**Hand-over note: folding quadcopter for crop spraying**

I visited a contract sprayer who treats rice terraces and orchards from a pickup. Tractors can't get in, and knapsack crews are hard to find. He wants a folding four-rotor spraying drone that two people can unload and one can make ready.

**Work**
- Carries 30 litres of spray, 30 kg.
- Spreads 8 litres a minute over a swath of at least 5 m.
- Hovers for 9 minutes (0.15 h) fully loaded on one battery, drawing no more than 9.1 kW.
- Each rotor can give 300 N for short climbs and gusts.
- His chargers and generator serve 51.8 V packs. Batteries are changed in the field without tools.
- It must hold its height over the crop, notice obstacles ahead and behind, and send the pilot a picture.

**Size and handling**
- At most 45 kg with its battery and an empty tank.
- Open, the rotor tips stay inside a 2.7 m square, the width of his landing places.
- Folded, it fits a space 1 m wide, 1 m long and 1 m high.
- One person folds it without tools. No arm may fold in flight.
- Filled from cans through an opening of at least 110 mm. The cap comes off in under two turns, in gloves.

**Conditions**
- Farm chemicals, sun, dust and mud; hosed down every evening.
- Landings at 3 g with a full tank.

**Supply**
- 1,000 a year.
- The maker builds farm equipment from light alloy and plastics. Its moulding shop has no tools with unscrewing cores, and final assembly is by hand at benches.

**Design reasoning**

**1. What the load asks of each rotor**

My mass budget is 36.3 kg dry with battery. A sum over the pieces comes nearer 38.8 kg, so I size the drives for that. With 30 kg of liquid, each rotor hovers at (38.8 + 30) × 9.81 / 4 = 169 N. The 300 N asked for is 1.8 times that.

**2. Rotor size, between the landing place and the battery**

- A 1.3 m rotor, with the 0.16 m that I leave between left and right circles, would span about 2.76 m, which breaks the 2.7 m limit.
- A 0.9 m rotor needs roughly 11 kW in hover, which empties a 30 Ah pack in about 8.5 minutes.
- I take 1,110 mm. The tips then span about 2.39 by 2.31 m, with some 85 mm between front and rear circles.

The pack holds 51.8 V × 30 Ah = 1,554 Wh. At 9.1 kW that lasts 10.2 minutes. Pumps and atomizers add about 0.7 kW, which leaves 9.5 minutes while spraying. Both sums empty the pack completely. With a fifth kept for landing, hover lasts only 8.2 minutes. The rotors must grow to about 1.25 m, the pack to 33 Ah and each arm by 70 mm, which moves its motor 54 mm sideways and 44 mm lengthwise. With some 3 kg more for pack, motors, blades and arms, hover then draws 9.1 × 1.11 / 1.25 × (71.8 / 68.8)^1.5 = 8.6 kW and lasts 9.5 minutes with that reserve; the hinge loads have to be worked out again.

**3. A tank that hangs between two rails**

The tank is about 500 mm high. Standing on top of the frame, it would bring the cap to about 1.1 m. I therefore let its belly hang between two side rails, with its shoulders resting on them. The cap then tops out near 0.79 m.

- Rails are 25 × 55 × 2.5 mm box in 6063-T6, joined by two I-section cross beams.
- The tank is rotationally moulded HDPE with a 3 mm wall. Only the two necks pierce it.
- Four rubber pads carry it. Its four M5 bolts pass through sleeves with 1 mm of play all round, so they retain the tank and, short of a hard landing, don't carry it.

**4. Four long arms in one cubic metre**

The arms reach 570 mm, but the hinge pins stand only 450 mm apart lengthwise. On upright pins, the front and rear arms would want the same place beside the tank. Laying one outside the other adds more than a motor's 132 mm on each side, and the folded width passes 1 m.

I lean the pins 9.8° forward instead. A front arm rises as it folds back, and a rear arm drops as it folds forward. The folded motors lie about 290 mm apart in height. Rubber collars on the arms snap into moulded cradles, so no strap is needed.

**5. A hinge that stays shut at full thrust**

Thrust bends the arm upward with 300 N × 570 mm = 171 N m. The fork's arms are 64 mm apart between centres, so each takes 2.7 kN. Each force acts about 6.3 mm from the middle of its bush, which bends the 8 mm pin with some 340 MPa. The pin is therefore of hardened stainless 420, which yields at 600 MPa.

Because the pin leans, thrust also tries to fold a front arm, with about 27 N m. Motor reaction can add 15 N m, which makes 42 N m. The latch link is preloaded to 900 N at 59 mm from the pin, which gives 53 N m, so the arm doesn't start to fold.

The link's line lies 2 mm past the lever's pivot. It pulls the lever home with 900 N × 2 mm = 1.8 N m, against an estimated 0.75 N m of friction. A sprung catch holds the lever as well.

The arm is a 45 × 41 mm carbon tube. Where it leaves the socket, 300 N × 482 mm on 2,781 mm³ is 52 MPa.

**6. Direct drive and folding blades**

| | Needed | Available |
|---|---|---|
| Hover torque | about 7 N m at 2,600 rpm | 7.5 N m rated |
| Torque at 300 N | 7 × 300/169 = 12.4 N m | 15 N m for 30 s |
| Speed at 300 N | about 3,460 rpm | 3,700 rpm |

A reducer would add a part that needs oil and sealing, so the outrunner turns the propeller directly. Two 6002 bearings carry the shaft, and its head passes the thrust into the lower one. The motor's cap is a radial fan that draws air through the windings.

Each blade pulls about 5.8 kN at full speed. It swings on a steel sleeve held at both ends, between hub and bar.

**7. Two spinning discs**

A nozzle boom for a 5 m swath would be one more long thing to fold. I hang one 76 mm disc under each rear rotor, where the downwash spreads the spray. At 4 litres a minute and 10,000 rpm the disc takes 0.067 kg/s × 1,047 rad/s × (0.037 m)² = 0.096 N m. Its motor is rated at 0.1 N m. That leaves only 4% for air drag and friction, so its heating at full flow has to be measured, and a larger motor fitted if it runs too hot.

Each side has its own filter, self-priming pump, meter channel and shut-off valve. The stalks fold up along the arms.

**8. Legs that bend before the frame breaks**

At 3 g the feet take 2,025 N together. The centre of mass lies near the middle of the frame, 246 mm behind the front feet and 323 mm ahead of the rear ones, so each front foot takes about 575 N. The front leg bows out some 118 mm from its foot, which gives 68 N m, or 86 MPa in the 28 × 1.5 mm tube. The tube yields near 190 N m. The leg socket's 12 mm plate bears about 230 N m, so the replaceable skid bends first.

**9. Current, signals and hoses**

Hover draws 9,100 / 51.8 = 176 A. The battery plugs down onto a socket on the front beam, and a heavy-copper board in the nose shares out the current. The rear arms' leads run back inside the rails. At every arm the leads pass through the hollow hinge knuckle into the tube. A loose coil there gives the slack for folding. The spray hoses enter by the rear knuckles.

Three radars look forward, back and down, and a camera hangs under the nose. Covers have sponge gaskets, and tray and tub have drains.

**10. Making 1,000 a year**

- *Die-cast A380:* corners, arm sockets, levers, stator carriers, rotor bells and atomizer cups. Seats are machined afterwards.
- *Gravity die-cast A356:* leg sockets.
- *Moulded:* ASA for the sunlit covers; glass-filled nylon for tray, tub, cradles and shells.
- *Sawn profiles:* rails, beams, motor clamps and clevises.
- *Filler threads:* with no unscrewing cores, neck and cap are threaded on the lathe. The thread has two starts and an 18 mm lead.
- *Bought:* battery, stators and magnets, speed controllers, blades, carbon tubes, pumps, valves, filters, radars, camera and flight electronics.

**11. Assembly and service**

1. Bolt rails, leg sockets, beams and corners; add cradles and battery guides.
2. Fit skids and brace.
3. Fit deck, board, tray, sensors and covers, with the harness.
4. Lower in the tank; add the pump plate and hoses. Try the battery in its guides and socket, then take it out for the wiring.
5. Pin the arms; set each link's preload with its lever pin drawn.
6. Fit motors, controllers, blades and atomizers.
7. Plug in the battery, leak-test and hover.

Filter bowls unscrew with the tank full.

**12. Check against the brief**

| Target | Verdict |
|---|---|
| 30 litres, 30 kg | To be tested by filling; about 6 litres of air are left by estimate |
| 8 l/min, 5 m swath | To be tested; pumps give 6 l/min each at 2 bar |
| 9 min at 9.1 kW | Missed by sum, 8.2 min with a fifth of the charge kept; larger rotors and pack to be tested; the motors alone take about 9.1 kW, so there is no margin, and spraying brings it to 9.8 kW; 9.5 to 10.2 min by sum, with the pack emptied |
| 300 N a rotor | To be tested; for 30 s only |
| 51.8 V, battery change without tools | Met; plug and thumb latch |
| Height, obstacles, picture | Sensors fitted; function to be tested |
| 45 kg dry | To be weighed; 36.3 kg budget, 38.8 kg by pieces, about 42 kg with the larger rotors and pack; unloading by two, some 21 kg each then, to be tried |
| 2.7 m square open | To be measured; about 2.39 m now, 2.39 + 0.14 + 2 × 0.054 = 2.64 m with the larger rotors, which leave 85 + 2 × 44 − 140 = 33 mm between front and rear circles |
| 1 m folded | To be measured; about 0.8 m wide, 0.84 m long, 0.8 m high now; up to 0.84 + 2 × 0.07 = 0.98 m long with the longer arms |
| Folding by hand, none in flight | No tools needed; a lever opens with about (1.8 + 0.75) N m / 0.1 m = 26 N by sum; folding and making ready by one person to be tried; locking to be tested, 53 N m against 42 N m by sum; open for the longer arms, where thrust takes 27 × 640/570 = 30 N m and leaves 23 N m for the stronger motors' reaction |
| 110 mm filler, under two turns | Opening and turns met; 125 mm with the strainer in, 1¼ turns; grip in gloves to be tried |
| Chemicals, sun, dust, mud and hosing | To be tested, also with the motors running, since their cooling air carries dust in; UV-stabilised grades must still be specified for all sunlit plastics but the ASA, such as tank, filler cap, motor shells and safety catches |
| 3 g landing | To be tested; 86 MPa in the skid |
| 1,000 a year, no unscrewing cores, bench assembly | No such cores needed, as necks and caps get their threads by machining; assembly hours and yearly capacity to be worked out before release |

Weak spots, of which I accept only the last:
- Loaded hover uses about nine tenths of the motors' rating, which leaves little for hot days. An overheated motor can bring the aircraft down, so stronger motors must go with the larger rotors, at some cost in weight.
- The motor feeds have no fuses of their own, since a blown one would drop the aircraft. A short can set a lead alight, so the battery's fuse must be proved to blow first, or each feed given a fuse that only a short blows.
- The tail cover lies under the tank, so the tank comes off before the spray controller can be reached.

The model that follows still has the small rotors, with their arms and motors, the 30 Ah pack, and a battery fuse not yet tried on a short. Please don't release the drone for production until all of these are settled.

design.py (build123d, millimetres) builds the pieces and their assembly, and ends with product, the parts list, where each made piece names the folder of its shop programs. Its other words: bodies: what moves as one, the first standing still; joins: how the copies of a body hold; joints: a tree, each at 0 in the pose drawn; stops: copies that meet at the end of a range; loops: pins that close a linkage; springs: their two ends; cables: drawn only; order: each copy with the way it comes from, and how far; show: about six seconds of the product at work; carries: the load of its use; yearly: how many are made in a year; spec: the ratings, loads, sizes and flows of such a product; drives: what moves each axis; tools: tool points with their payload; balances: it walks, flies, swims or balances. Part 1 of 5:

FILE: design.py
"""Folding crop-spraying quadcopter with a 30 litre tank. The nose points to +y; the arms stand open."""
import math
from collections import defaultdict
from contextlib import contextmanager
from functools import cache

from build123d import *


CUT, COMMON = Mode.SUBTRACT, Mode.INTERSECT
UP, DOWN, RIGHT, LEFT, FORE, AFT = (0, 0, 1), (0, 0, -1), (1, 0, 0), (-1, 0, 0), (0, 1, 0), (0, -1, 0)
BOTH = (1, -1)

# ---- Frame. The rear half is the front half turned over about the crosswise axis.
FRAME_Z, RAIL_SLOPE = 520, 12.5
RAIL_W, RAIL_H, RAIL_WALL, RAIL_ROUND, RAIL_L = 25, 55, 2.5, 3, 564
RAIL_OUT = 163
RAIL_IN = RAIL_OUT - RAIL_W
BEAM_Y, BEAM_Z, BEAM_W, BEAM_H, BEAM_FLANGE, BEAM_WEB = 228, 566, 32, 50, 4, 2.5
BEAM_TOP, BEAM_FOOT = BEAM_Z + BEAM_H / 2, BEAM_Z - BEAM_H / 2
LEG_PLATE_T = 12  # bears more bending than the skid's tube
BEAM_L = 2 * (RAIL_IN - LEG_PLATE_T)
PORT_OFF, PORT_TAP, SPACER_D, SPACER_L = 12, 22, 15, RAIL_W  # two M8 bolts at each corner; their spacers are bonded in, flush with the rail's inner face: they are cut to the measured width of each lot of rail, up to 0.05 over and never under
SPACER_SUNK = 2  # each spacer stands this far into the corner, as a hollow dowel
MAIN_BOLTS = [(BEAM_Y, BEAM_Z + way * PORT_OFF) for way in BOTH]
TAIL_BOLTS = [(160, 569.5), (160, 541.5)]
CABLE_HOLE, CABLE_HOLE_D, GROMMET_L, LONG_GROMMET_L = (254, BEAM_Z), 18, 9, 15  # each grommet reaches through the rail's wall
CRADLE_SCREWS = [(17, -15), (20, 13)]  # along and across the rail
RIVET_NUT_D, RIVET_NUT_L = 6, 10  # M4, for the cradles
TAIL_SLEEVE_D, CORNER_NUT_D, CORNER_NUT_L = 10, 7, 12  # M5, for the corners' tails: sleeves in front, rivet nuts behind
NUT_HEAD, NUT_SUNK, SLEEVE_M5_D, LIMITER_D, WASHER_M4_T = 1.5, 0.1, 8, 12, 1  # the rivet nuts' heads lie just under the rail's face
LINER_W, LINER_H, LINER_WALL, LINER_ROUND, LINER_L = 19.6, 16.6, 1, 2, 380  # a duct for the leads, between the rail's sleeves and nuts
POWER_D, THIN_D = 6.5, 3.2  # leads of 8 and 14 AWG
BUNG_PLUG, BUNG_SKIN, BUNG_WAYS = 8, 3, [(-4, 3, POWER_D), (4, 3, POWER_D), (-5, 17, THIN_D), (0, 17, THIN_D), (5, 17, THIN_D)]
TANK_BOLTS, TANK_BOLT_HOLE, TANK_SLEEVE_L, TANK_WASHER_T = [(0, -16), (-100, -16)], 10, RAIL_W + 1, 1.2  # the sleeves pass under the leads' duct, and have 1 mm of play all round, so that the pads carry the tank
PAD_PLACES, PAD_L, PAD_W, PAD_T, PAD_ROUND = (30, -100), 40, 18, 8, 4

# ---- Arm hinge, in its own frame: x along the arm, y toward the latch, z along the pin.
HINGE_AT, HINGE_PITCH, HINGE_LEAN, ARM_YAW, FOLD = (203, 225, 567), 9.8, 2.6, 39.3, 128
ARM_OFF, ARM_REACH = 19, 570
TUBE_D, TUBE_BORE, TUBE_FROM, TUBE_TO = 45, 41, 24, 594
SLEEVE_D, SLEEVE_TO = 48, 160
COLLAR_D, COLLAR_L, COLLAR_AT = 51, 24, 173
KNUCKLE_HALF, KNUCKLE_SEAT, KNUCKLE_R, FLANGE_T = 29, 28, 12, 6
FORK_IN, FORK_OUT, MOUTH, BLOCK_TO, SOCKET_D, SOCKET_TO = 29.2, 35, 14, 48, 54, 88
PIN_D, BUSH_D, LEVER_PIN_D, BARREL_D, BARREL_L = 8, 10, 6, 9, 28
BARREL_FLATS, BARREL_SEAT_D, LINK_HOLE_D, LINK_SLEEVE_L, LINK_L, LINK_TAIL = 7, 10, 5.2, 12, 70, 7.5
LEVER_PIVOT, LINK_LUG, LINK_HEAD, CATCH_PIVOT = (22, 56), (48, 56.2), (107, 52), (128, 56.5)  # the lever lies 3 degrees past centre, where the link pulls it home with 1.8 N m
LEVER_BUSH_D, LEVER_BUSH_L, LUG_BUSH_D, LUG_BUSH_L, LUG_HALF = 8, 5, 11, 6, 12.5  # lined with PTFE, so that the pins resist with 0.75 N m only
LEVER_HALF, LEVER_WEB, EAR_HALF, CATCH_SWING, LINK_SWING = 22.5, 3.5, 17, 15, 126.5
CROSS_BOLT_AT, HOSE_WAY, HOSE_WAY_D, BUSH_SEAT_D, SOCKET_PLAY = 72, (-20, -4), 12, 18, 0.2
SPRING_AT, SPRING_FOOT, SPRING_D, SPRING_WIRE, SPRING_FITTED, SPRING_FREE = 141.5, 51, 5.5, 0.6, 9.5, 13.5  # 6.4 N fitted: the catch starts at 3 N on its tab

# ---- Drive, in its own frame: origin on the tube's axis, x outward
CLAMP_L, CLAMP_TOP, CLAMP_FOOT, CLAMP_HALF = 56, 33, -39, 50
CLAMP_SCREWS, FOOT_SCREWS, SHELL_SCREW = [(16, 31), (-16, 31)], (13, -13), (-12, 25.5)
CLAMP_PAD, CLAMP_PEG, PEG_HOLE_D = 31, 12, 5.1  # a screw through the clamp's pad enters a jig-drilled hole of the tube, and sets the motor's reach and roll
MOTOR_BOLTS = [(a * 20, b * 41) for a in BOTH for b in BOTH]
SHAFT_D, BEARING_D, BEARING_W, BEARING_TOP, BELL_SEAT_D, PILOT_L = 15, 32, 9, 68, 12, 3.5
STATOR_D, STATOR_SEAT_D, STATOR_Z, STATOR_H, SLOTS, POLES = 100, 40, 46.5, 21, 36, 42
CAN_D, CAN_BORE, CAN_Z, CAN_TOP, BELL_D, BELL_TOP, BELL_VENTS = 110, 106, 45, 73.5, 132, 90, 18
SHAFT_TOP = BELL_TOP + PILOT_L
SHELL_R, SHELL_WALL, SHELL_TOP, SHELL_FOOT, SHELL_IN = 61, 2.2, 43, -37, -78
HUB_W, HUB_T, HUB_BAR_T, HUB_BLOCK, HUB_BOLT, BLADE_PIVOT = 26, 10.5, 5, 27, 18, 43
ROOT_T, WASHER_T, PROP_D = 12, 1.6, 1110
PIVOT_D, PIVOT_SEAT, THRUST_T, WAVE_GAP = 12, 2.5, 1, 1.2  # a blade swings on a sleeve, between thrust washers and under a wave washer
BEARING_GRIP, BELL_GRIP, BOND_PLAY = 0.01, 0.03, 0.06  # seats k5 and N7 for sealed bearings of clearance C3; the bell's press fit; room for retaining compound
PARKED, BLADE_STOWED = -9, 88
HUB_H = HUB_T + ROOT_T + 2 * THRUST_T + WAVE_GAP
ESC_AT, ESC_L, ESC_W, ESC_Z, ESC_H = -143, 126, 50, 23, 34
ESC_SCREWS = [(a * 24, b * 30) for a in BOTH for b in BOTH]
ESC_LEAD_AT = -188  # where the leads rise out of the tube
# Blade: distance from its pivot, leading edge, trailing edge, pitch angle, thickness, rise
BLADE_ROWS = [(17, 13, -13, 0, 11, 0), (32, 16, -20, 10, 10, 0), (55, 20, -36, 19, 9.5, 1), (85, 23, -48, 20, 9, 1), (125, 24, -50, 18, 8, 1), (200, 23, -42, 14, 6.5, -1),
              (300, 20, -32, 10.5, 5, -5), (405, 16, -22, 8, 3.6, -10), (462, 11, -17, 7, 2.8, -13), (493, 4, -17, 6.5, 2.2, -15), (PROP_D / 2 - BLADE_PIVOT, -4, -19, 6, 1.6, -16)]

# ---- Atomizer, from its pivot down
CLEVIS_BASE, CLEVIS_TAPER, CLEVIS_END = 4, 3, -22
CLEVIS_T, CLEVIS_R, CLEVIS_W, CLEVIS_DROP, CLEVIS_CANT, CLEVIS_GAP, CLEVIS_STOP = 3, 2, 44, 38, 9, 27.5, (14.25, -13.95)  # the pin stops the hanging stalk by its flank, the stowed one by its heel
STOP_PIN_L, STALK_SLEEVE_D, STALK_SLEEVE_L, STALK_WALL = 35, 10, 21.8, 2.2
STALK_W, STALK_TOP, JACKET_Z, JACKET_END, JACKET_D, CUP_Z, CUP_END, CUP_D = 24, 18, -150, -177, 52, -163, -226, 47
CUP_SCREW_Z, FEED_AT, DISC_D, DISC_Z, DISC_RIBS, SPINNER_D, SPINNER_H, SPINNER_SCREW = -170, 17.2, 76, -236, 18, 28, 56, 8
SPINNER_PLAY, CUP_LEAD, CUP_DRAINS, CUP_DRAIN_D = 0.1, 0.8, (17.7, (55, 135, 225, 305)), 4  # room for thermal paste; the drains' radius and angles
FEED_D, FEED_WALL, FEED_FOOT, FEED_KNEE, FEED_LEAN, FEED_BEND, FEED_TAIL = 6, 0.5, CUP_END - 3, JACKET_Z + 5, 15, 18, 24  # the pipe from the hose to the disc's well

# ---- Landing gear
LEG_D, LEG_WALL, LEG_BEND, BRACE_D, BRACE_WALL, BRACE_Z = 28, 1.5, 62, 22, 1.5, 170
LEG_OFF, LEG_SOCKET_D, LEG_SOCKET_TOP, LEG_SOCKET_END, LEG_SEAT = (19, 21), 35, -44, -106, -49
LEG_SCREWS = [(44, -82), (44, -97)]
FOOT_D, FOOT_L, FOOT_SCREW_Z, FOOT_Y = 36, 36, 24, (246, -323)
TEE_SCREWS, TEE_EAR_T = [(-27, 18), (-27, -18), (24, 0)], 4.4

# ---- Nose and tail
COVER_WALL, TRAY_WALL, COVER_ROUND, TRAY_COVE, ROOF_BEVEL = 2.2, 2.5, 5, 0.9, 0.6
NOSE_PLAN = [(49, 402), (68, 379), (135, 347), (160, 320), (160, 182)]
NOSE_SPLIT = [(49, 548), (68, 566), (135, 554), (200, 554)]
NOSE_SCREWS, NOSE_REAR_SCREW, NOSE_SPACER = [(57, 374), (148, 315)], (110, 238), 40
ANTENNA_AT, ANTENNA_STEP, ANTENNA_TOP, STUB_ROUND = (135, 235), 656, 681, 3
DECK_T, DECK_HALF = 3, BEAM_L / 2 - 1
DECK_Z = BEAM_FOOT - DECK_T
DECK_SCREWS, TRAY_SCREWS, BRACKET_BOLT = [(60, 219), (60, 237)], [(119.5, 222), (119.5, 270)], (16, 368)
CHIN_Z, BELLY_Z, BRACKET_BACK, BRACKET_LEAN = 532, 467, 358, 12
CAMERA_Z, CAMERA_SCREW, RADAR_SCREW, DOWN_RADAR_Y = 421, 16, 20, 290
BOARD_AT, BOARD_L, BOARD_W, BOARD_T, BOARD_HOLE, BOARD_SPACER = (0, 283), 170, 68, 2.4, (80, 17), 6
TERMINAL_X, PLUS_Y, MINUS_Y, PLUG_ROW, PORT_H = 68, 26.5, 7.5, 28, 8  # like poles lie together; opposite ones stand 6.3 apart, with a wall between
BOARD_PORTS = {"battery": (25.5, -24.5), "front plus": (TERMINAL_X, -PLUS_Y), "front minus": (TERMINAL_X, -MINUS_Y), "rear minus": (TERMINAL_X, MINUS_Y), "rear plus": (TERMINAL_X, PLUS_Y),
               "front signal": (49, -26.5), "rear signal": (49, -17), "tail signal": (-53, PLUG_ROW), "terrain radar": (-41.5, PLUG_ROW), "forward radar": (-29, PLUG_ROW), "positioning": (-15, PLUG_ROW),
               "flight controller": (-2, PLUG_ROW), "receiver": (11, PLUG_ROW), "battery data": (22.5, PLUG_ROW), "throttles": (37.5, PLUG_ROW - 1), "camera": (48, PLUG_ROW), "tail": (53.5, 4), "voltage": (-35, -6)}
GUARD_H, GUARD_WALL, GUARD_BOSS_D, GUARD_WELL_D = 20, 2, 10.2, 6.4
STUD_PINS, TERMINAL_PINS, STUD_PITCH, STUD_HOLE, STUD_SPAN = 6, 5, 2.54, 1.5, 16  # square press-fit blocks: two M8 studs for each of the battery's poles, an M5 thread for each arm's lead
STUD_PLACES = [(BOARD_PORTS["battery"][0] + way * STUD_SPAN / 2, BOARD_PORTS["battery"][1]) for way in BOTH]
TERMINAL_PLACES = [BOARD_PORTS[f"{end} {pole}"] for end in ("front", "rear") for pole in ("plus", "minus")]
PLUG_WAY_D, CHIN_WAY_Y, LINK_ANTENNA_AT = 15, 367.5, ((41, 501), (-70, 432))  # the leads' holes pass their sealed plugs; x and z of the nose's and the tail's link antenna
DRAIN_D, TRAY_DRAINS, TUB_DRAINS = 5, [(70, 258), (52, 342)], [(78, -260), (78, -308)]
MODULE_Y, MODULE_PITCH, MODULE_SCREW = 340, 66, 19
SOCKET_SCREW, SOCKET_BODY, SOCKET_SEAL, SOCKET_GAP = (28, 237), (-23, 23, 218, 246), 2, 1.25  # a sponge collar, squeezed by over a third, shuts the cover's window round the battery's socket
TAIL_PLAN, TAIL_SPLIT, TAIL_TOP, TUB_Z = [(162, -206), (162, -315), (121, -352)], 503, 526, 368
TAIL_SCREWS, TUB_SCREWS = [(150, -308), (65, -338)], [(40, -237), (105, -237)]
BATTERY_Y, BATTERY_W, BATTERY_D, BATTERY_Z, BATTERY_TOP, GUIDE_FLOOR = 158, 232, 102, 412, 660, 505
GUIDE_TOP, GUIDE_LEAD, GUIDE_FLARE, BATTERY_LEAD = 600, (12, 24), (2.5, 14), (8, 24)  # lead-ins, across and high

# ---- Tank
TANK_WALL, TANK_ROUND, BELLY_HALF, SHOULDER_HALF, SHOULDER_Z = 3, 11, 135, 162, 528
NECK_AT, NECK_TILT, NECK_D, NECK_H, NECK_BORE, CAP_D, CAP_H, GRIP_H, CAP_RIBS = (0, -162, 734), 6, 141, 24, 128, 147, 28.6, 51, 12
OUTLET_AT, OUTLET_TILT, OUTLET_D, OUTLET_H, OUTLET_BORE, TEE_D = (0, 32, 232), 30, 48, 20, 25, 16
NECK_SEAT, OUTLET_SEAT, NECK_SPIGOT, OUTLET_PITCH, TEE_PITCH, TANK_COVE = -3, -2, 2.5, 3, 1.5, 6  # the necks are turned and spin-welded on, not moulded with the tank
STRAINER_LEDGE, STRAINER_SUNK = 1.5, 1  # the strainer lies below the face that the gasket seals on
FILLER_LEAD, FILLER_STARTS, FILLER_GROOVE, FILLER_DEPTH, FILLER_PLAY, FILLER_RELIEF = 18, 2, 5, 2.5, 0.5, 5.5  # a square thread with 1 mm of end play; the cap is off in 1.2 turns
BLUNT_END, BLUNT_D, BLUNT_H = 1.8, 32, 3  # each ridge ends where it is still this thick, in a ramp of this diameter and height
LEVEL_MARKS = [(20, 564), (25, 606), (30, 646)]  # litres and height, on the tank's back
TANK_CHANNEL = 5  # no deeper than shrinkage frees it from the mould
SLOPE_FOOT, SLOPE_HEAD = (-85, 270), (-200, 425)
PLATE_T, PLATE_BOLTS = 4, [(a * 80, b) for a in BOTH for b in (28, 113)]
PUMP_AT, PUMP_SCREWS, PUMP_AXIS_Z = (66, 70), [(x, way * 29) for x in (-25, 12) for way in BOTH], 28
METER_AT, METER_SCREW, FILTER_AT, FILTER_SCREW = 156, 30, (96, -50), 20
VALVE_FROM, VALVE_L, VALVE_SOCKET, VALVE_COIL, VALVE_SCREW, BARB_D, BARB_L = 44, 58, 16, (30, 28), 16, 10, 14
INSERT_D, INSERT_H, INSERT_THREAD = 20, 10, 8.8  # bosses welded onto the unpierced wall
INSERT_SEAT = RAIL_OUT - TANK_SLEEVE_L - INSERT_H

# ---- Mouldings
COVE, RIB_COVE, SHUT_OFF = 1.2, 0.7, 5  # inside corners between walls, and at the roots of ribs and bosses; the lean of edges at which a mould's halves shut on each other


# ---------------------------------------------------------------- sketches and frames
def level(z):
    return Plane.XY.offset(z)


def across(x):
    """Sketch plane with y and z as its axes, facing +x."""
    return Plane.YZ.offset(x)


def along(y):
    """Sketch plane with x and z as its axes, facing -y."""
    return Plane.XZ.offset(-y)


def spot(frame, *point):
    return (frame * Location(tuple(point))).position


def heading(frame, way):
    return spot(frame, *way) - frame.position


def facing(point, way):
    """A place whose z points that way."""
    return Plane(tuple(point), z_dir=tuple(way)).location


def outline(points, plane=Plane.XY):
    """A polygon; a third number rounds that corner."""
    if sum(a[0] * b[1] - b[0] * a[1] for a, b in zip(points, points[1:] + points[:1])) < 0:
        points = points[::-1]
    face = Face(Wire.make_polygon([p[:2] for p in points]))
    for x, y, radius in (p for p in points if len(p) == 3):
        face = face.fillet_2d(radius, [min(face.vertices(), key=lambda v: math.hypot(v.X - x, v.Y - y))])
    return plane.location * face


def box(x0, x1, y0, y1, plane=Plane.XY, radius=0):
    return outline([(x, y, radius) if radius else (x, y) for x, y in ((x0, y0), (x1, y0), (x1, y1), (x0, y1))], plane)


def disc(d, plane=Plane.XY, at=(0, 0)):
    return plane.location * Pos(*at) * Face(Wire.make_circle(d / 2))


def hexagon(flats, plane=Plane.XY):
    return outline([at_angle(flats / math.sqrt(3), 60 * k) for k in range(6)], plane)


def at_angle(radius, angle, centre=(0, 0)):
    return centre[0] + radius * math.cos(math.radians(angle)), centre[1] + radius * math.sin(math.radians(angle))


def doubled(half):
    """An outline from its right half."""
    return half + [(-p[0], *p[1:]) for p in half[::-1] if p[0]]


def pairs(points):
    return [(way * x, y) for x, y in points for way in BOTH]


def inset(points, by):
    """The polygon with every side moved inward."""
    sense = math.copysign(1, sum(a[0] * b[1] - b[0] * a[1] for a, b in zip(points, points[1:] + points[:1])))
    moved = []
    for a, b, c in zip(points[-1:] + points[:-1], points, points[1:] + points[:1]):
        m, n = (Vector(p[1] - q[1], q[0] - p[0]).normalized() * sense for p, q in ((a, b), (b, c)))
        step = (m + n) * (by / (1 + m.dot(n)))
        moved.append((b[0] + step.X, b[1] + step.Y))
    return moved


def drafted(points, z0, z1, draft, plane=Plane.XY):
    """A prism from z0 to z1 that narrows toward z1 by the draft angle."""
    far = inset(points, abs(z1 - z0) * math.tan(math.radians(draft)))
    return Solid.make_loft([outline(points, plane.offset(z0)).outer_wire(), outline(far, plane.offset(z1)).outer_wire()], ruled=True)


def oblong(x0, x1, y0, y1):
    return [(x0, y0), (x1, y0), (x1, y1), (x0, y1)]


def rod(d, start, end, end_d=None):
    """A cylinder, or a cone, between two points."""
    run = Vector(end) - Vector(start)
    plane = Plane(Vector(start), z_dir=run)
    return Solid.make_cone(d / 2, end_d / 2, run.length, plane) if end_d else Solid.make_cylinder(d / 2, run.length, plane)


def post(d, at, z0, z1, draft=0):
    """An upright round boss or hole that narrows toward z1 by the draft angle."""
    return rod(d, (*at, z0), (*at, z1), d - 2 * abs(z1 - z0) * math.tan(math.radians(draft)) if draft else None)


def half_section(points):
    """Half a section (radius, z), to be revolved about z."""
    return outline(points, Plane.XZ)


def slope(a, b):
    """Three points of the crosswise facet through two places (y, z)."""
    return (0, *a), (0, *b), (10, *a)


def faceted(solid, facets, inside, wall=0, mirrored=True):
    """What is left of the solid behind each facet (three points) and its twin, less a wall."""
    for corners in facets:
        for way in BOTH if mirrored else (1,):
            a, b, c = (Vector(way * x, y, z) for x, y, z in corners)
            normal = (b - a).cross(c - a).normalized()
            normal *= math.copysign(1, normal.dot(a - Vector(inside)))
            if way > 0 or abs(normal.X) > 1e-6:
                solid = (solid - rod(3000, a - normal * wall, a + normal * 1000)).solid()
    return solid


def rounded(core, radius):
    """The core grown on all sides, which rounds its edges."""
    with BuildPart() as grown:
        add(core)
        offset(amount=radius, kind=Kind.ARC)
    return grown.part.solid()


def pebble(solid, facets, inside, wall, radius=COVER_ROUND):
    """A faceted body with rounded edges, less a wall; the solid comes smaller by the radius."""
    return rounded(faceted(solid, facets, inside, radius), radius - wall)


def inside_corners(part, least=50):
    """The edges at which two faces meet in a hollow, and turn by that angle or more."""
    normals, corners = {}, ShapeList()
    for face in part.faces():
        for edge in face.edges():
            normal = face.normal_at(edge @ 0.5)
            other = normals.setdefault(edge, normal)
            if normal.get_angle(other) >= least and normal.cross(other).dot(edge % 0.5) < 0:
                corners.append(edge)
    return corners


def twin(frame):
    """The same frame on the left side: x and y mirrored, z turned over."""
    plane = Plane(frame)
    origin, x, z = (Vector(-v.X, v.Y, v.Z) for v in (plane.origin, plane.x_dir, plane.z_dir))
    return Plane(origin, x_dir=x, z_dir=-z).location


def other_hand(part, plane=Plane.XY):
    with BuildPart() as piece:
        add(part.mirror(plane))
    return piece.part


RAIL = Pos(0, 0, FRAME_Z) * Rot(RAIL_SLOPE, 0, 0)
TURN_OVER = Pos(0, 0, 2 * FRAME_Z) * Rot(180, 0, 0)
KNUCKLE = Pos(*HINGE_AT) * Rot(-HINGE_PITCH, 0, 0) * Rot(0, -HINGE_LEAN, 0)
HINGE = KNUCKLE * Rot(0, 0, ARM_YAW)
CRADLE = HINGE * Rot(0, 0, -FOLD) * Pos(COLLAR_AT, ARM_OFF)
NECK = Pos(*NECK_AT) * Rot(NECK_TILT, 0, 0)
OUTLET = Pos(*OUTLET_AT) * Rot(-90 - OUTLET_TILT, 0, 0)
SLOPE = Pos(0, *SLOPE_FOOT) * Rot(math.degrees(math.atan2(SLOPE_HEAD[1] - SLOPE_FOOT[1], SLOPE_HEAD[0] - SLOPE_FOOT[0])), 0, 0)
PLATE = SLOPE * Pos(0, 0, INSERT_H + PLATE_T)
BRACKET = Pos(0, BRACKET_BACK, CHIN_Z) * Rot(BRACKET_LEAN - 90, 0, 0)  # z out of its face, y down it


def on_rail(s, n):
    """y and z of a place along and across the rail."""
    return tuple(spot(RAIL, 0, s, n))[1:]


def turned_over(y, z):
    return -y, 2 * FRAME_Z - z


def rail_face(frame, off=0):
    """The right rail's outer face, seen from that frame."""
    return Plane(frame.inverse() * across(RAIL_OUT + off).location)


def rail_holes():
    """Holes across the rail: y, z, diameter."""
    front = [(*p, SPACER_D) for p in MAIN_BOLTS] + [(*CABLE_HOLE, CABLE_HOLE_D)] + [(*on_rail(*p), RIVET_NUT_D) for p in CRADLE_SCREWS]
    tails = [(*p, TAIL_SLEEVE_D) for p in TAIL_BOLTS] + [(*turned_over(*p), CORNER_NUT_D) for p in TAIL_BOLTS]
    return front + [(*turned_over(y, z), d) for y, z, d in front] + tails + [(*on_rail(*p), TANK_BOLT_HOLE) for p in TANK_BOLTS]


def countersink(d):
    """Its diameter, at a hole of the rail that takes a rivet nut."""
    return d + 2 * (NUT_HEAD + NUT_SUNK) if d in (RIVET_NUT_D, CORNER_NUT_D) else None


# ---------------------------------------------------------------- frame
@cache
def make_side_rail():
    with BuildPart() as rail:
        extrude(box(-RAIL_W / 2, RAIL_W / 2, -RAIL_H / 2, RAIL_H / 2, along(0), RAIL_ROUND), RAIL_L / 2, both=True)
        extrude(box(RAIL_WALL - RAIL_W / 2, RAIL_W / 2 - RAIL_WALL, RAIL_WALL - RAIL_H / 2, RAIL_H / 2 - RAIL_WALL, along(0), RAIL_ROUND - RAIL_WALL), RAIL_L / 2, both=True, mode=CUT)
        for y, z, d in rail_holes():
            _, s, n = spot(RAIL.inverse(), 0, y, z)
            extrude(disc(d, across(0), (s, n)), RAIL_W, both=True, mode=CUT)
            if sunk := countersink(d):  # in both faces: one rail serves either side
                add([rod(sunk, (way * RAIL_W / 2, s, n), (way * (RAIL_W - sunk + d) / 2, s, n), d) for way in BOTH], mode=CUT)
    return rail.part


@cache
def make_rail_liner():
    """Carries the rear leads past the rail's sleeves and rivet nuts."""
    with BuildPart() as liner:
        for by, mode in ((0, Mode.ADD), (LINER_WALL, CUT)):
            extrude(box(by - LINER_W / 2, LINER_W / 2 - by, by - LINER_H / 2, LINER_H / 2 - by, along(0), LINER_ROUND - by), LINER_L / 2, both=True, mode=mode)
    return liner.part


@cache
def make_rail_bung():
    """Shuts the rail's mouth round the leads, and keeps them off its sawn edge; the nose's cover and tray seal on its slanted hood. The origin is the rail's end."""
    w, h, wall = RAIL_W / 2 - RAIL_WALL + 0.15, RAIL_H / 2 - RAIL_WALL + 0.15, 2
    with BuildPart() as bung:
        extrude(outline([(0, RAIL_H / 2 + 1.5), (5.4, RAIL_H / 2 + 1.5), (15.3, -RAIL_H / 2 - 1.7), (0, -RAIL_H / 2 - 1.7)], across(0)), RAIL_W / 2, both=True)
        add(drafted(oblong(-w, w, -h, h), 0, BUNG_PLUG, 1, Plane.XZ))
        add(drafted(oblong(wall - w, w - wall, wall - h, h - wall), BUNG_PLUG, 0, 1, Plane.XZ), mode=CUT)
        add(drafted(oblong(-8, 8, -h, h - 1), -BUNG_SKIN, -16, -1, Plane.XZ), mode=CUT)
        add([rod(d, (x, 0, z), (x, BUNG_SKIN, z)) for x, z, d in BUNG_WAYS], mode=CUT)
    return bung.part


def beam_section():
    """An I with two screw ports."""
    w, h, port = BEAM_W / 2, BEAM_H / 2, 6.3
    half = [(w, h), (w, h - BEAM_FLANGE), (3.5, h - BEAM_FLANGE), (3.5, PORT_OFF + 6), (port, PORT_OFF + 3.5), (port, PORT_OFF - 3.5), (BEAM_WEB / 2, PORT_OFF - 8)]
    return doubled(half + [(y, -z) for y, z in half[::-1]])


def beam_taps():
    """Tapped holes in the flanges: x, y, which flange, thread. The rear beam is the same piece turned over."""
    under = [(x, y - BEAM_Y, -1, 4) for x, y in pairs(DECK_SCREWS + TRAY_SCREWS[:1])] + [(x, -y - BEAM_Y, -1, 4) for x, y in pairs(TUB_SCREWS)]
    return under + [(x, y - BEAM_Y, 1, 4) for x, y in pairs([SOCKET_SCREW])] + [(x, y - BEAM_Y, 1, 3) for x, y in pairs([NOSE_REAR_SCREW])]


@cache
def make_cross_beam():
    with BuildPart() as beam:
        extrude(outline(beam_section(), across(0)), BEAM_L / 2, both=True)
        for z in (PORT_OFF, -PORT_OFF):
            extrude(disc(6.8, across(0), (0, z)), BEAM_L / 2, both=True, mode=CUT)
            for end in BOTH:
                add(rod(8, (end * BEAM_L / 2, 0, z), (end * (BEAM_L / 2 - PORT_TAP), 0, z)), mode=CUT)
        for x, y, side, d in beam_taps():
            add(post(d, (x, y), side * BEAM_H / 2, side * (BEAM_H / 2 - BEAM_FLANGE)), mode=CUT)
    return beam.part


DOWEL_L = SPACER_L + SPACER_SUNK
RAIL_SPACER = [(4.25, 0), (SPACER_D / 2 - 0.35, 0), (SPACER_D / 2 - 0.05, 0.3), (SPACER_D / 2 - 0.05, DOWEL_L - 0.3), (SPACER_D / 2 - 0.35, DOWEL_L), (4.25, DOWEL_L)]


@cache
def make_rail_spacer():
    """Keeps the corner bolts from crushing the rail: 13 kN of preload and 5.9 kN of full thrust are 160 MPa in its 118 mm2, and 180 on its ends."""
    with BuildPart() as spacer:
        revolve(half_section(RAIL_SPACER), Axis.Z)
    return spacer.part


def in_knuckle(x, y):
    """A place of the hinge's frame in the knuckle's, whose x points away from the rail."""
    return tuple(spot(Rot(0, 0, ARM_YAW), x, y, 0))[:2]


CORNER_END = 70


def corner_holes():
    """Holes in the flange: where they leave it, diameter and depth."""
    holes = [(*p, 8.5) for p in MAIN_BOLTS] + [(*p, 5.5) for p in TAIL_BOLTS] + [(*CABLE_HOLE, CABLE_HOLE_D)]
    holes = [(*hole, FLANGE_T + 0.5) for hole in holes] + [(*p, SPACER_D, SPACER_SUNK) for p in MAIN_BOLTS]
    return [(spot(KNUCKLE.inverse(), RAIL_OUT, y, z), d, depth) for y, z, d, depth in holes]


@cache
def make_right_corner(cast=False):
    """The fixed half of a hinge: a hollow knuckle on a flange, with two ears for the lever."""
    back, side, mouth_side = -46, -KNUCKLE_R - 1, 43
    pivot, face, floor = in_knuckle(*LEVER_PIVOT), rail_face(KNUCKLE), rail_face(KNUCKLE, FLANGE_T)
    with BuildPart() as flange:
        add(drafted([(-75, 0), (-16, 32), (45, 32), (CORNER_END, 19), (CORNER_END, -19), (45, -32), (-16, -32), (-62, -46), (-70, -41)], back, -25, 0.6, Plane.YZ))
        split(bisect_by=floor, keep=Keep.BOTTOM)
    with BuildPart() as knuckle:
        add(drafted(oblong(side - 0.5, mouth_side, -KNUCKLE_HALF, KNUCKLE_HALF), back, KNUCKLE_R + 2, 0.8, Plane.YZ))
        nose = [(back, side - 2), (KNUCKLE_R, side + 1, KNUCKLE_R - 1), (KNUCKLE_R, (MOUTH - KNUCKLE_R * math.cos(math.radians(ARM_YAW))) / math.sin(math.radians(ARM_YAW)), 10), in_knuckle(MOUTH, 60), (back, 60)]
        extrude(outline(nose), KNUCKLE_HALF + 1, both=True, mode=COMMON)
    with BuildPart() as room:
        add(drafted(oblong(-8, 38.5, -20.6, 20.6), back, 20, -1.2, Plane.YZ))
        split(bisect_by=floor, keep=Keep.TOP)
    with BuildPart() as ears:
        add(drafted(oblong(36, 70, -EAR_HALF - 0.4, EAR_HALF + 0.4), back, -8, 0.8, Plane.YZ))
        extrude(outline([(back, 39), in_knuckle(MOUTH - 0.5, 39), (-23, pivot[1] - 8.3), (pivot[0] + 8, pivot[1] - 7.9, 7.5), (pivot[0] + 8, pivot[1] + 7.9, 7.5), (back, pivot[1] + 9.5)]), 20, both=True, mode=COMMON)
        add(drafted(oblong(mouth_side - 1, 75, -11, 11), back, -5, -1.2, Plane.YZ), mode=CUT)
    with BuildPart() as corner:
        add([flange.part, knuckle.part, ears.part])
        for z, reach in ((10, -44), (-21, -50)):  # gussets
            add(drafted(oblong(reach, side + 2, z - 2.2, z + 2.2), back, -16, 1.5, Plane.YZ) & Solid.extrude(outline([(back, reach + 1), (-36, reach + 1), (-17, side), (back, side)], level(-40)), (0, 0, 80)))
        add(room.part, mode=CUT)
        split(bisect_by=face, keep=Keep.TOP)
        if not cast:
            for way in BOTH:
                add(post(BUSH_SEAT_D, (0, 0), way * KNUCKLE_SEAT, way * (KNUCKLE_HALF + 1)), mode=CUT)
            add(post(BUSH_D, (0, 0), -KNUCKLE_HALF, KNUCKLE_HALF), mode=CUT)
            add(post(LEVER_BUSH_D, pivot, -EAR_HALF - 1, EAR_HALF + 1), mode=CUT)
            for at, d, depth in corner_holes():
                add(rod(d, at - face.z_dir, at + face.z_dir * depth), mode=CUT)
            add(rod(HOSE_WAY_D, (HOSE_WAY[0], side - 3, HOSE_WAY[1]), (HOSE_WAY[0], -6, HOSE_WAY[1])), mode=CUT)
    return corner.part


@cache
def make_left_corner(cast=False):
    return other_hand(make_right_corner(cast))


KEEPER_TOP, KEEPER_HALF = 47, 10
KEEPER = [(60, 42), (84, 42), (SOCKET_TO, 43.4), (124, 43.9), (124, 47.5), (127.8, 47.5), (127.8, 48.5), (125, 51), (117, 51), (113.5, KEEPER_TOP), (104, KEEPER_TOP), (98, 49), (83, 49), (77, KEEPER_TOP), (60, KEEPER_TOP)]
SOCKET_POCKETS = [[(-7, 12), (-7, 22), (7, 41), (11, 41), (11, 12)], [(17, -5.5), (17, 40), (20.4, 40), (29, 17), (20.4, -5.5)], [(45, -5.5), (45, 40), (41.6, 40), (33, 17), (41.6, -5.5)], [(23, -6.5), (39, -6.5), (32, 11), (30, 11)], [(22.4, 42.5), (39.6, 42.5), (32, 23), (30, 23)]]
SOCKET_SIDE, SOCKET_LEAD = -12, 0.7


def lug_slot():
    return drafted(oblong(47.2, 70, -6, 6), LINK_LUG[0] + 18, LINK_LUG[0] - 18, -0.8, Plane.YZ)


@cache
def make_arm_socket(cast=False):
    """The moving half of a hinge: a ribbed fork, the tube's socket, the link's lug and the catch's keeper."""
    plan = [(-14, -4), (-5, SOCKET_SIDE), (BLOCK_TO, SOCKET_SIDE), (BLOCK_TO, 46), (5, 46), (-12, 23)]
    lug_x, lug_y = LINK_LUG
    barrel = rod(SOCKET_D, (MOUTH, ARM_OFF, 0), (SOCKET_TO, ARM_OFF, 0))
    with BuildPart() as socket:
        for way in BOTH:
            add(drafted(plan, 0, way * FORK_OUT, 0.8))
            for k, pocket in enumerate(SOCKET_POCKETS):
                floor = (FORK_OUT - 2.2, 16, 16, 14, 16)[k]
                add(drafted(pocket, way * (FORK_OUT + 0.5), way * floor, 1.2), mode=CUT)
            for pocket in ([(18, 2), (29, 2), (18, 26)], [(44, 2), (33, 2), (44, 26)], [(19.5, 31), (42.5, 31), (31, 6)]):
                add(drafted([(x, way * z) for x, z in pocket], 0.5, -3.8, 3, along(SOCKET_SIDE)), mode=CUT)
        add(barrel)
        for way in BOTH:
            add(drafted(KEEPER, 0, way * KEEPER_HALF, 0.8))
        add(drafted(oblong(-30, 50, -FORK_IN + 0.12, FORK_IN - 0.12), MOUTH, -20, -0.6, Plane.YZ), mode=CUT)
        for way in BOTH:
            extrude(outline([(lug_x - 14, 42), (lug_x + 16, 42), (lug_x + 8.5, lug_y + 9.6, 8), (lug_x - 8.5, lug_y + 9.6, 8)]), way * LUG_HALF, taper=0.8)
        add(lug_slot(), mode=CUT)
        add(rod(TUBE_BORE - 0.5, (TUBE_FROM + 1, ARM_OFF, 0), (MOUTH - 1, ARM_OFF, 0), TUBE_BORE + 0.5), mode=CUT)
        if cast:
            add(rod(TUBE_D - 0.4, (SOCKET_TO, ARM_OFF, 0), (TUBE_FROM, ARM_OFF, 0), TUBE_D - 2.2), mode=CUT)
        else:
            add(rod(TUBE_D + SOCKET_PLAY, (SOCKET_TO, ARM_OFF, 0), (TUBE_FROM, ARM_OFF, 0)), mode=CUT)
            add(rod(TUBE_D + SOCKET_PLAY + 2 * SOCKET_LEAD, (SOCKET_TO, ARM_OFF, 0), (SOCKET_TO - SOCKET_LEAD, ARM_OFF, 0), TUBE_D + SOCKET_PLAY), mode=CUT)
            add(post(PIN_D, (0, 0), -FORK_OUT, FORK_OUT), mode=CUT)
            add(post(LUG_BUSH_D, LINK_LUG, -15, 15), mode=CUT)
            add(rod(5.5, (CROSS_BOLT_AT, SOCKET_SIDE, 0), (CROSS_BOLT_AT, ARM_OFF, 0)), mode=CUT)
            add(rod(5, (CROSS_BOLT_AT, ARM_OFF, 0), (CROSS_BOLT_AT, 48, 0)), mode=CUT)
    return socket.part


LEVER_BACK = [(34, 65.8), (58, 65.8), (95, 59), (118, 59), (126, 60.5), (144.5, 60.5), (155, 74)]  # the inside of the web
LEVER_EDGE = [(146, 59), (134, 51), (124, 50), (114, 45.6), (100, 45.6), (86, 49), (24, 47.8), (16, 49.5), (13.5, 54), (14, 60), (20, 65)]


def lever_form(outset, wide, narrow, start, end, draft=1):
    """The lever seen from its back: wide at the pivot, narrow at the grip."""
    half = [(start, wide), (60, wide), (96, narrow), (end, narrow)] if start < 60 else [(start, narrow), (end, narrow)]
    return drafted([(x, z + outset) for x, z in half] + [(x, -z - outset) for x, z in half[::-1]], 0, -36, draft, along(42))


@cache
def make_latch_lever(cast=False):
    """A channel that pushes the link past centre."""
    with BuildPart() as room:
        add(lever_form(0, EAR_HALF + 0.9, 11, 0, 170))
        extrude(outline([(5, 40), (5, 75), (32, 75), *LEVER_BACK, (165, 75), (165, 40)]), 30, both=True, mode=COMMON)
    with BuildPart() as lever:
        add(lever_form(0, LEVER_HALF + 0.25, 15, 0, 170))
        extrude(outline([(x, y + LEVER_WEB) for x, y in LEVER_BACK[:-1]] + [(152.4, 76), LEVER_BACK[-1]] + LEVER_EDGE), 30, both=True, mode=COMMON)
        add(room.part, mode=CUT)
        add(rod(3.4, (SPRING_AT, SPRING_FOOT + SPRING_FITTED + 1, 0), (SPRING_AT, SPRING_FOOT + SPRING_FITTED - 2, 0), 3))
        if not cast:
            for at, d in ((LEVER_PIVOT, LEVER_PIN_D), (LINK_HEAD, BARREL_D), (CATCH_PIVOT, 3)):
                add(post(d, at, -30, 30), mode=CUT)
    return lever.part


GRIP_WALL, GRIP_SPAN, GRIP_BACK, GRIP_EDGE = 1.6, (101, 139), [(100, LEVER_BACK[2][1]), *LEVER_BACK[3:5], (140, 60.5)], [(140, 52), (126, 49), (114, 45), (100, 45)]


def grip_length():
    """The grip's ends lean, since the mould's halves shut on each other there."""
    return drafted(oblong(*GRIP_SPAN, -30, 30), 0, -36, SHUT_OFF, along(42))


@cache
def make_lever_grip(moulded=False):
    """Covers the link's barrel; the catch's pin holds it."""
    wall, (start, end), back = GRIP_WALL, GRIP_SPAN, GRIP_BACK
    with BuildPart() as room:
        add(lever_form(0.05, 0, 15, start - 2, end + 2))
        extrude(outline([(x, y + LEVER_WEB + 0.03) for x, y in back] + [(end + 2, 40), (start - 2, 40)]), 30, both=True, mode=COMMON)
    with BuildPart() as grip:
        add(lever_form(wall, 0, 15, start, end))
        extrude(outline([(x, y + LEVER_WEB + wall) for x, y in back] + GRIP_EDGE), 30, both=True, mode=COMMON)
        add(grip_length(), mode=COMMON)
        add(room.part, mode=CUT)
        if not moulded:
            add(post(3, CATCH_PIVOT, -30, 30), mode=CUT)
    return grip.part


@cache
def make_safety_catch():
    """Hooks under the keeper, in line with its pivot, so that a pull doesn't open it; its tab turns outward, for a finger to pinch it to the lever's tip, and its heel stops it on the lever's web."""
    x, y = CATCH_PIVOT
    hook = [(x + 0.5, y), (x + 0.9, 52), (x + 0.9, 46.7), (x - 2, 46.7), (x - 2, 45.9), (x, 44.4), (x + 3, 44.4), (x + 3.7, 50), (x + 2.8, y - 1)]
    tab = [(x + 1, y - 3), (x + 7, SPRING_FOOT - 2.8), (x + 17.5, SPRING_FOOT - 2.8), (x + 28, y + 3.4), (x + 28, y + 5.8), (x + 26, y + 5.8), (x + 16.5, SPRING_FOOT), (x + 8, SPRING_FOOT), (x + 2.5, y - 0.5)]
    heel = [(x - 1, y - 2), (x - 1, y + 2), (x - 7, y + 2.96), (x - 7, y + 0.5)]
    with BuildPart() as catch:
        for way in BOTH:
            add(post(6.8, CATCH_PIVOT, 0, way * 10.3, 0.6))
            for shape in (hook, tab, heel):
                add(drafted(shape, 0, way * 9, 0.6))
        add(rod(3.2, (SPRING_AT, SPRING_FOOT - 1, 0), (SPRING_AT, SPRING_FOOT + 1.8, 0), 2.8))
        add([post(3.2, CATCH_PIVOT, 0, way * 11, -0.6) for way in BOTH], mode=CUT)
    return catch.part


@cache
def make_catch_spring():
    with BuildPart() as spring:
        Cylinder(SPRING_D / 2, SPRING_FITTED, align=(Align.CENTER, Align.CENTER, Align.MIN))
        Hole(SPRING_D / 2 - SPRING_WIRE)
    return spring.part

PIN_GRIP, PIN_THREAD = 2 * FORK_OUT + 0.2, 10  # the nut tightens on the shoulder, and doesn't bend the fork
PIN_HEAD, PIN_KEY, PIN_KEY_DEEP, PIN_PILOT = 5, 5, 3, (5.1, 3.2)  # a hexagon key holds the pin against its lock nut
HINGE_PIN = [(0, PIN_HEAD), (6.2, PIN_HEAD), (7, PIN_HEAD - 0.8), (7, 0), (PIN_D / 2 - 0.015, 0), (PIN_D / 2 - 0.015, 0.3 - PIN_GRIP), (PIN_D / 2 - 0.3, -PIN_GRIP), (2.2, -PIN_GRIP), (2.2, -PIN_GRIP - 1.5), (3, -PIN_GRIP - 1.5), (3, 0.8 - PIN_GRIP - PIN_THREAD), (2.2, -PIN_GRIP - PIN_THREAD), (0, -PIN_GRIP - PIN_THREAD)]
LEVER_GRIP = 2 * LEVER_HALF + 0.4
LEVER_PIN = [(0, 2.5), (4.4, 2.5), (5, 1.9), (5, 0), (LEVER_PIN_D / 2 - 0.015, 0), (LEVER_PIN_D / 2 - 0.015, -LEVER_GRIP), (2, -LEVER_GRIP), (2, -LEVER_GRIP - 0.75), (LEVER_PIN_D / 2 - 0.015, -LEVER_GRIP - 0.75),  # groove for a DIN 6799 clip
             (LEVER_PIN_D / 2 - 0.015, -LEVER_GRIP - 2), (2.5, -LEVER_GRIP - 2.5), (0, -LEVER_GRIP - 2.5)]
LINK_BARREL = [(0, BARREL_L / 2), (BARREL_D / 2 - 0.5, BARREL_L / 2), (BARREL_D / 2 - 0.02, BARREL_L / 2 - 0.5), (BARREL_D / 2 - 0.02, 0.5 - BARREL_L / 2), (BARREL_D / 2 - 0.5, -BARREL_L / 2), (0, -BARREL_L / 2)]


@cache
def make_hinge_pin():
    with BuildPart() as pin:
        revolve(half_section(HINGE_PIN), Axis.Z)
        pilot, floor = PIN_PILOT[0] / 2, PIN_HEAD - PIN_PILOT[1]
        revolve(half_section([(0, PIN_HEAD), (pilot, PIN_HEAD), (pilot, floor), (0, floor - 0.6 * pilot)]), Axis.Z, mode=CUT)
        extrude(hexagon(PIN_KEY, level(PIN_HEAD)), -PIN_KEY_DEEP, mode=CUT)
    return pin.part


@cache
def make_lever_pin():
    with BuildPart() as pin:
        revolve(half_section(LEVER_PIN), Axis.Z)
    return pin.part


@cache
def make_link_barrel():
    """Lies in the lever, and is tapped across for the link's rod."""
    with BuildPart() as barrel:
        revolve(half_section(LINK_BARREL), Axis.Z)
        extrude(disc(5, across(0)), BARREL_D, both=True, mode=CUT)
    return barrel.part


@cache
def make_lug_barrel():
    """Lies in the arm's lug; the link's rod passes through it; a sleeve pushes on one seat, and a thin nut pulls on the other."""
    with BuildPart() as barrel:
        revolve(half_section(LINK_BARREL), Axis.Z)
        extrude(disc(LINK_HOLE_D, across(0)), BARREL_D, both=True, mode=CUT)
        add([rod(BARREL_SEAT_D, (way * BARREL_FLATS / 2, 0, 0), (way * BARREL_D, 0, 0)) for way in BOTH], mode=CUT)
    return barrel.part


COLLAR_SCREW, COLLAR_EAR = 29, 6


@cache
def make_arm_collar(moulded=False):
    """A rubber band that the cradle grips."""
    with BuildPart() as collar:
        extrude(disc(COLLAR_D, across(0)), COLLAR_L / 2, both=True)
        extrude(outline([(-9, 20), (9, 20), (7, COLLAR_SCREW + 4, 3), (-7, COLLAR_SCREW + 4, 3)]), COLLAR_EAR, both=True)
        extrude(disc(TUBE_D, across(0)), COLLAR_L, both=True, mode=CUT)
        extrude(box(0, 40, -1.2, 1.2, across(0)), COLLAR_L, both=True, mode=CUT)
        if not moulded:
            add(post(3.4, (0, COLLAR_SCREW), -COLLAR_EAR, COLLAR_EAR), mode=CUT)
    return collar.part


CRADLE_HALF, CRADLE_FLANGE, CRADLE_JAW, CRADLE_RIM, CRADLE_NIP = 12, 3, COLLAR_D / 2 + 0.1, 38, 0.5  # each lip presses with 70 to 120 N, and the arm snaps in or out with 30 to 70 N at its motor


def cradle_pockets():
    ring = [[at_angle(CRADLE_JAW + 2.6, a + 2.5), at_angle(CRADLE_RIM - 3, a + 2), at_angle(CRADLE_RIM - 3, a + 18), at_angle(CRADLE_JAW + 2.6, a + 17.5)] for a in range(90, 190, 20)]
    return ring + [[(1.5, 28.4), (14.5, 27.8), (14.2, 31), (1.5, 34.8)], [(-61, -29.4), (-35, -7.6), (-27.6, -6.6), (-25.4, -12.6), (-22, -19), (-61.8, -51.8)], [(-62, -56), (-20, -21), (-11, -27), (-62.7, -73.4)],
                   [(-62.8, -76.6), (-8, -28), (0, -28.5), (21, -28.6), (6.5, -37.8), (-53, -85), (-63.2, -85)]]


@cache
def make_right_cradle(moulded=False):
    """A ribbed jaw that holds a folded arm by its collar; x runs along that arm."""
    jaw, rim, throat = CRADLE_JAW, CRADLE_RIM, COLLAR_D / 2 - CRADLE_NIP
    body = [(-66, -30), (-40, -8), *[at_angle(rim, a) for a in (170, 150, 130, 110, 90)], (16, 33), (27, 28), (26, throat + 1.7), (10, throat), (0, 0), (10, -throat), (26, -throat - 1.7), (27, -29), (8, -40), (-52, -88), (-66, -88)]
    face, front = rail_face(CRADLE), rail_face(CRADLE, CRADLE_FLANGE)
    with BuildPart() as flange:
        extrude(outline([(-CRADLE_HALF, -34), (38, -54), (23.5, -97), (-CRADLE_HALF, -97)], along(-50)), 20)
        split(bisect_by=front, keep=Keep.BOTTOM)
    with BuildPart() as cradle:
        add(drafted(body, -CRADLE_HALF, CRADLE_HALF, 0.6, Plane.YZ))
        add(rod(2 * jaw, (-CRADLE_HALF - 1, 0, 0), (CRADLE_HALF + 1, 0, 0), 2 * jaw + 0.55), mode=CUT)
        for pocket in cradle_pockets():
            for way in BOTH:
                room = drafted(pocket, way * (CRADLE_HALF + 0.5), way * 1.3, 1, Plane.YZ)
                add(room.fillet(RIB_COVE, [edge for edge in room.edges() if abs(edge.center().X) < CRADLE_HALF]), mode=CUT)
        add(flange.part)
        add(drafted([(-64, -54), (-23, -20.3), (-23, -23.1), (-64, -57.2)], CRADLE_HALF - 1, 34, 0.6, Plane.YZ) & Solid.extrude(outline([(0, -64), (34, -64), (34, -60), (CRADLE_HALF - 1, -24), (0, -24)], level(-100)), (0, 0, 100)))
        split(bisect_by=face, keep=Keep.TOP)
        fillet(inside_corners(cradle.part).sort_by(Axis.Z)[0], COVE)
        if not moulded:
            for at in cradle_holes():
                add(rod(4.5, at - face.z_dir, at + face.z_dir * (CRADLE_FLANGE + 0.1)), mode=CUT)
    return cradle.part


def cradle_holes():
    return [spot(CRADLE.inverse(), RAIL_OUT, *on_rail(*p)) for p in CRADLE_SCREWS]


@cache
def make_left_cradle(moulded=False):
    return other_hand(make_right_cradle(moulded))


GUIDE_WALL = 3


@cache
def make_battery_guide():
    """An upright channel for the battery's side rib, with ramps for the case and a flared mouth for the rib; z stands off the rail, x runs along it and y up."""
    depth, wall, half, high = RAIL_IN - BATTERY_W / 2 - 0.5, GUIDE_WALL, 18, GUIDE_TOP
    flare, neck = GUIDE_FLARE[0], high - GUIDE_FLARE[1]
    with BuildPart() as guide:
        add(drafted(doubled([(half + flare, high), (half, neck), (half, GUIDE_FLOOR - wall)]), 0, depth, 0.6))
        add(drafted(doubled([(half + flare - 1.5, high + 5), (half + flare - 1.5, high - 1), (half - wall, neck - 4), (half - wall, GUIDE_FLOOR)]), wall, depth + 1, -0.6), mode=CUT)
        fillet(inside_corners(guide.part), COVE)
        extrude(outline([(high - GUIDE_LEAD[1], depth), (high, depth - GUIDE_LEAD[0]), (high + 1, depth + 1)], across(0)), 2 * half, both=True, mode=CUT)
        for _, z in TAIL_BOLTS:
            add(post(LIMITER_D - 0.06, (0, z), 0, wall), mode=CUT)
    return guide.part


@cache
def make_tank_pad():
    with BuildPart() as pad:
        extrude(box(-PAD_W / 2, PAD_W / 2, -PAD_L / 2, PAD_L / 2, radius=PAD_ROUND), PAD_T)
    return pad.part


# ---------------------------------------------------------------- landing gear
LEG_EAR_HALF, LEG_PLATE_TOP, LEG_WEB_END, LEG_SLIT_END, LEG_PLAY, LEG_LEAD, LEG_STOCK = 7, 24, -72, -66, 0.2, 1.5, 1
LEG_WEB_FOOT = LEG_WEB_END - LEG_OFF[0] * math.tan(math.radians(SHUT_OFF))  # the web's lower edge, at the socket's axis
LEG_PLATE = [(-16, 20), (-12, LEG_PLATE_TOP + 0.5), (36, LEG_PLATE_TOP + 0.5), (42, 16), (42, LEG_SEAT), (39.6, LEG_WEB_END), (2.4, LEG_WEB_END), (-16, LEG_SEAT)]


@cache
def make_right_leg_socket(cast=False):
    """A slit socket, joined over its upper half to a plate that lies between rail and beam; the origin is the beam's axis on the rail's inner face.
    The plate's section of 58 x 12 bears 230 N m, so the skid, which yields at 190, bends first."""
    x, y = LEG_OFF
    half, top, back = LEG_SOCKET_D / 2, LEG_SOCKET_TOP, -LEG_PLATE_T - LEG_STOCK * cast
    with BuildPart() as plate:
        add(drafted(LEG_PLATE, 0, back, 2, Plane.YZ))
        extrude(outline([(-LEG_PLATE_T - 2, LEG_SEAT + 4), (-2, LEG_WEB_END - 1), (-LEG_PLATE_T - 2, LEG_WEB_END - 1)], along(y)), 50, both=True, mode=CUT)
    with BuildPart() as web:
        add(drafted(oblong(y - half - 0.6, y + half + 0.6, LEG_WEB_END - 5, top + 8), 0, x, 1.5, Plane.YZ))
        extrude(outline([(0, top + 4), (0.5, top, 3), (x, top - 0.5), (x, LEG_WEB_FOOT), (0, LEG_WEB_END)], along(y)), 30, both=True, mode=COMMON)
    with BuildPart() as socket:
        add([plate.part, web.part])
        add(post(LEG_SOCKET_D, LEG_OFF, LEG_SOCKET_END, top - 1) & (drafted(oblong(-5, 50, LEG_SOCKET_END, top - 1), x, x + 20, 1, Plane.YZ) + drafted(oblong(-5, 50, LEG_SOCKET_END, top - 1), x, x - 20, 1, Plane.YZ)))
        for way in BOTH:
            add(drafted([(y + 10, -73), (y + 27, -76), (y + 29, -79), (y + 29, -101), (y + 26, LEG_SOCKET_END + 1), (y + 10, LEG_SOCKET_END + 1)], x, x + way * LEG_EAR_HALF, 1.5, Plane.YZ))
        add(drafted(oblong(x - 1.5, x + 1.5, y, y + 40), LEG_SOCKET_END - 1, LEG_SLIT_END, 0.6), mode=CUT)
        if cast:
            add(post(LEG_D - 1.5, LEG_OFF, LEG_SOCKET_END - 1, LEG_SEAT - 1, 1), mode=CUT)
        else:
            split(bisect_by=level(LEG_PLATE_TOP), keep=Keep.BOTTOM)
            add(post(LEG_D + LEG_PLAY, LEG_OFF, LEG_SOCKET_END - 1, LEG_SEAT), mode=CUT)
            add(post(LEG_D + LEG_PLAY + 2 * LEG_LEAD, LEG_OFF, LEG_SOCKET_END, LEG_SOCKET_END + LEG_LEAD, 45), mode=CUT)
            for at, d in leg_plate_holes():
                extrude(disc(d, across(0), at), -LEG_PLATE_T, mode=CUT)
            for at in LEG_SCREWS:
                extrude(disc(4.5, across(x), at), LEG_EAR_HALF, mode=CUT)
                extrude(disc(4, across(x), at), -LEG_EAR_HALF, mode=CUT)
    return socket.part


def leg_plate_holes():
    return [((0, PORT_OFF), 8.5), ((0, -PORT_OFF), 8.5), ((CABLE_HOLE[0] - BEAM_Y, 0), CABLE_HOLE_D)]


@cache
def make_left_leg_socket(cast=False):
    return other_hand(make_right_leg_socket(cast), Plane.XZ)


def skid_corners():
    """The right skid's centre line, from the front socket to the rear one."""
    x, y, floor, rear_z = RAIL_IN + LEG_OFF[0], BEAM_Y + LEG_OFF[1], FOOT_D / 2, 2 * FRAME_Z - BEAM_Z
    spread = lambda z: round(217 - (z - floor) * math.tan(math.radians(8.4)), 1)
    low = [(370, 150), (306, floor), (194, floor), (100, 135), (-185, 135), (-270, floor), (-456, floor)]
    return [Vector(x, y, BEAM_Z + LEG_SEAT), Vector(x, y, 440), *[Vector(spread(z), y, z) for y, z in low], Vector(x, -y, 350), Vector(x, -y, rear_z + LEG_SEAT)]


def rounded_path(corners, radius):
    """Straights (two points) and arcs (three points) through the corners."""
    runs, start = [], corners[0]
    for a, b, c in zip(corners, corners[1:], corners[2:]):
        u, v = (a - b).normalized(), (c - b).normalized()
        half = math.radians(u.get_angle(v)) / 2
        reach = radius / math.tan(half)
        runs += [(start, b + u * reach), (b + u * reach, b + (u + v).normalized() * (radius / math.sin(half) - radius), b + v * reach)]
        start = b + v * reach
    return runs + [(start, corners[-1])]


@cache
def make_right_skid():
    corners = skid_corners()
    path = Wire([Edge.make_line(*run) if len(run) == 2 else Edge.make_three_point_arc(*run) for run in rounded_path(corners, LEG_BEND)])
    with BuildPart() as skid:
        with BuildSketch(Plane(corners[0], z_dir=DOWN)):
            Circle(LEG_D / 2)
            Circle(LEG_D / 2 - LEG_WALL, mode=CUT)
        sweep(path=path)
    return skid.part


@cache
def make_left_skid():
    return other_hand(make_right_skid(), Plane.YZ)


def tee_frame():
    """Where the brace meets the right rear leg: x along the brace; and the leg's lean from y."""
    low, high = skid_corners()[-3:-1]
    leg = (high - low).normalized()
    return Plane(low + leg * ((BRACE_Z - low.Z) / leg.Z), x_dir=RIGHT, z_dir=Vector(RIGHT).cross(leg)).location, math.degrees(math.asin(-leg.X))


TEE, TEE_LEAN = tee_frame()
TEE_GAP, BRACE_L = 0.4, round(2 * TEE.position.X - (LEG_D + BRACE_D * math.sin(math.radians(abs(TEE_LEAN)))) / math.cos(math.radians(TEE_LEAN)) - 0.1, 1)  # it butts on the legs


@cache
def make_upper_tee():
    """Half of the clamp between leg and brace."""
    wall, gap, lean = 3, TEE_GAP, Rot(0, 0, TEE_LEAN) * Rot(-90, 0, 0)
    leg, brace = LEG_D / 2, BRACE_D / 2
    with BuildPart() as sleeve:
        revolve(half_section([(0, -30), (leg - 1, -30), (leg + wall, -28), (leg + wall, 28), (leg - 1, 30), (0, 30)]), Axis.Z)
    with BuildPart() as branch:
        revolve(half_section([(0, 0), (brace + wall, 0), (brace + wall, 50), (brace - 1, 52), (0, 52)]), Axis.Z)
    with BuildPart() as tee:
        add([lean * sleeve.part, Rot(0, -90, 0) * branch.part])
        add(drafted([(10, -14), (26, -7), (30, -3), (30, 4), (25, 8), (8, 14), (-16, 24), (-30, 24), (-44, 12), (-44, -12), (-30, -24), (-10, -24)], 0, TEE_EAR_T, 2))
        add([lean * post(LEG_D, (0, 0), -40, 40), rod(BRACE_D, (0, 0, 0), (-60, 0, 0))], mode=CUT)
        split(bisect_by=level(gap), keep=Keep.TOP)
        for at in TEE_SCREWS:
            add(post(4.4, at, 0, TEE_EAR_T), mode=CUT)
    return tee.part


@cache
def make_lower_tee():
    return other_hand(make_upper_tee())


@cache
def make_brace():
    with BuildPart() as brace:
        extrude(disc(BRACE_D, across(0)), BRACE_L / 2, both=True)
        extrude(disc(BRACE_D - 2 * BRACE_WALL, across(0)), BRACE_L / 2, both=True, mode=CUT)
    return brace.part


FOOT_EAR = 5.5
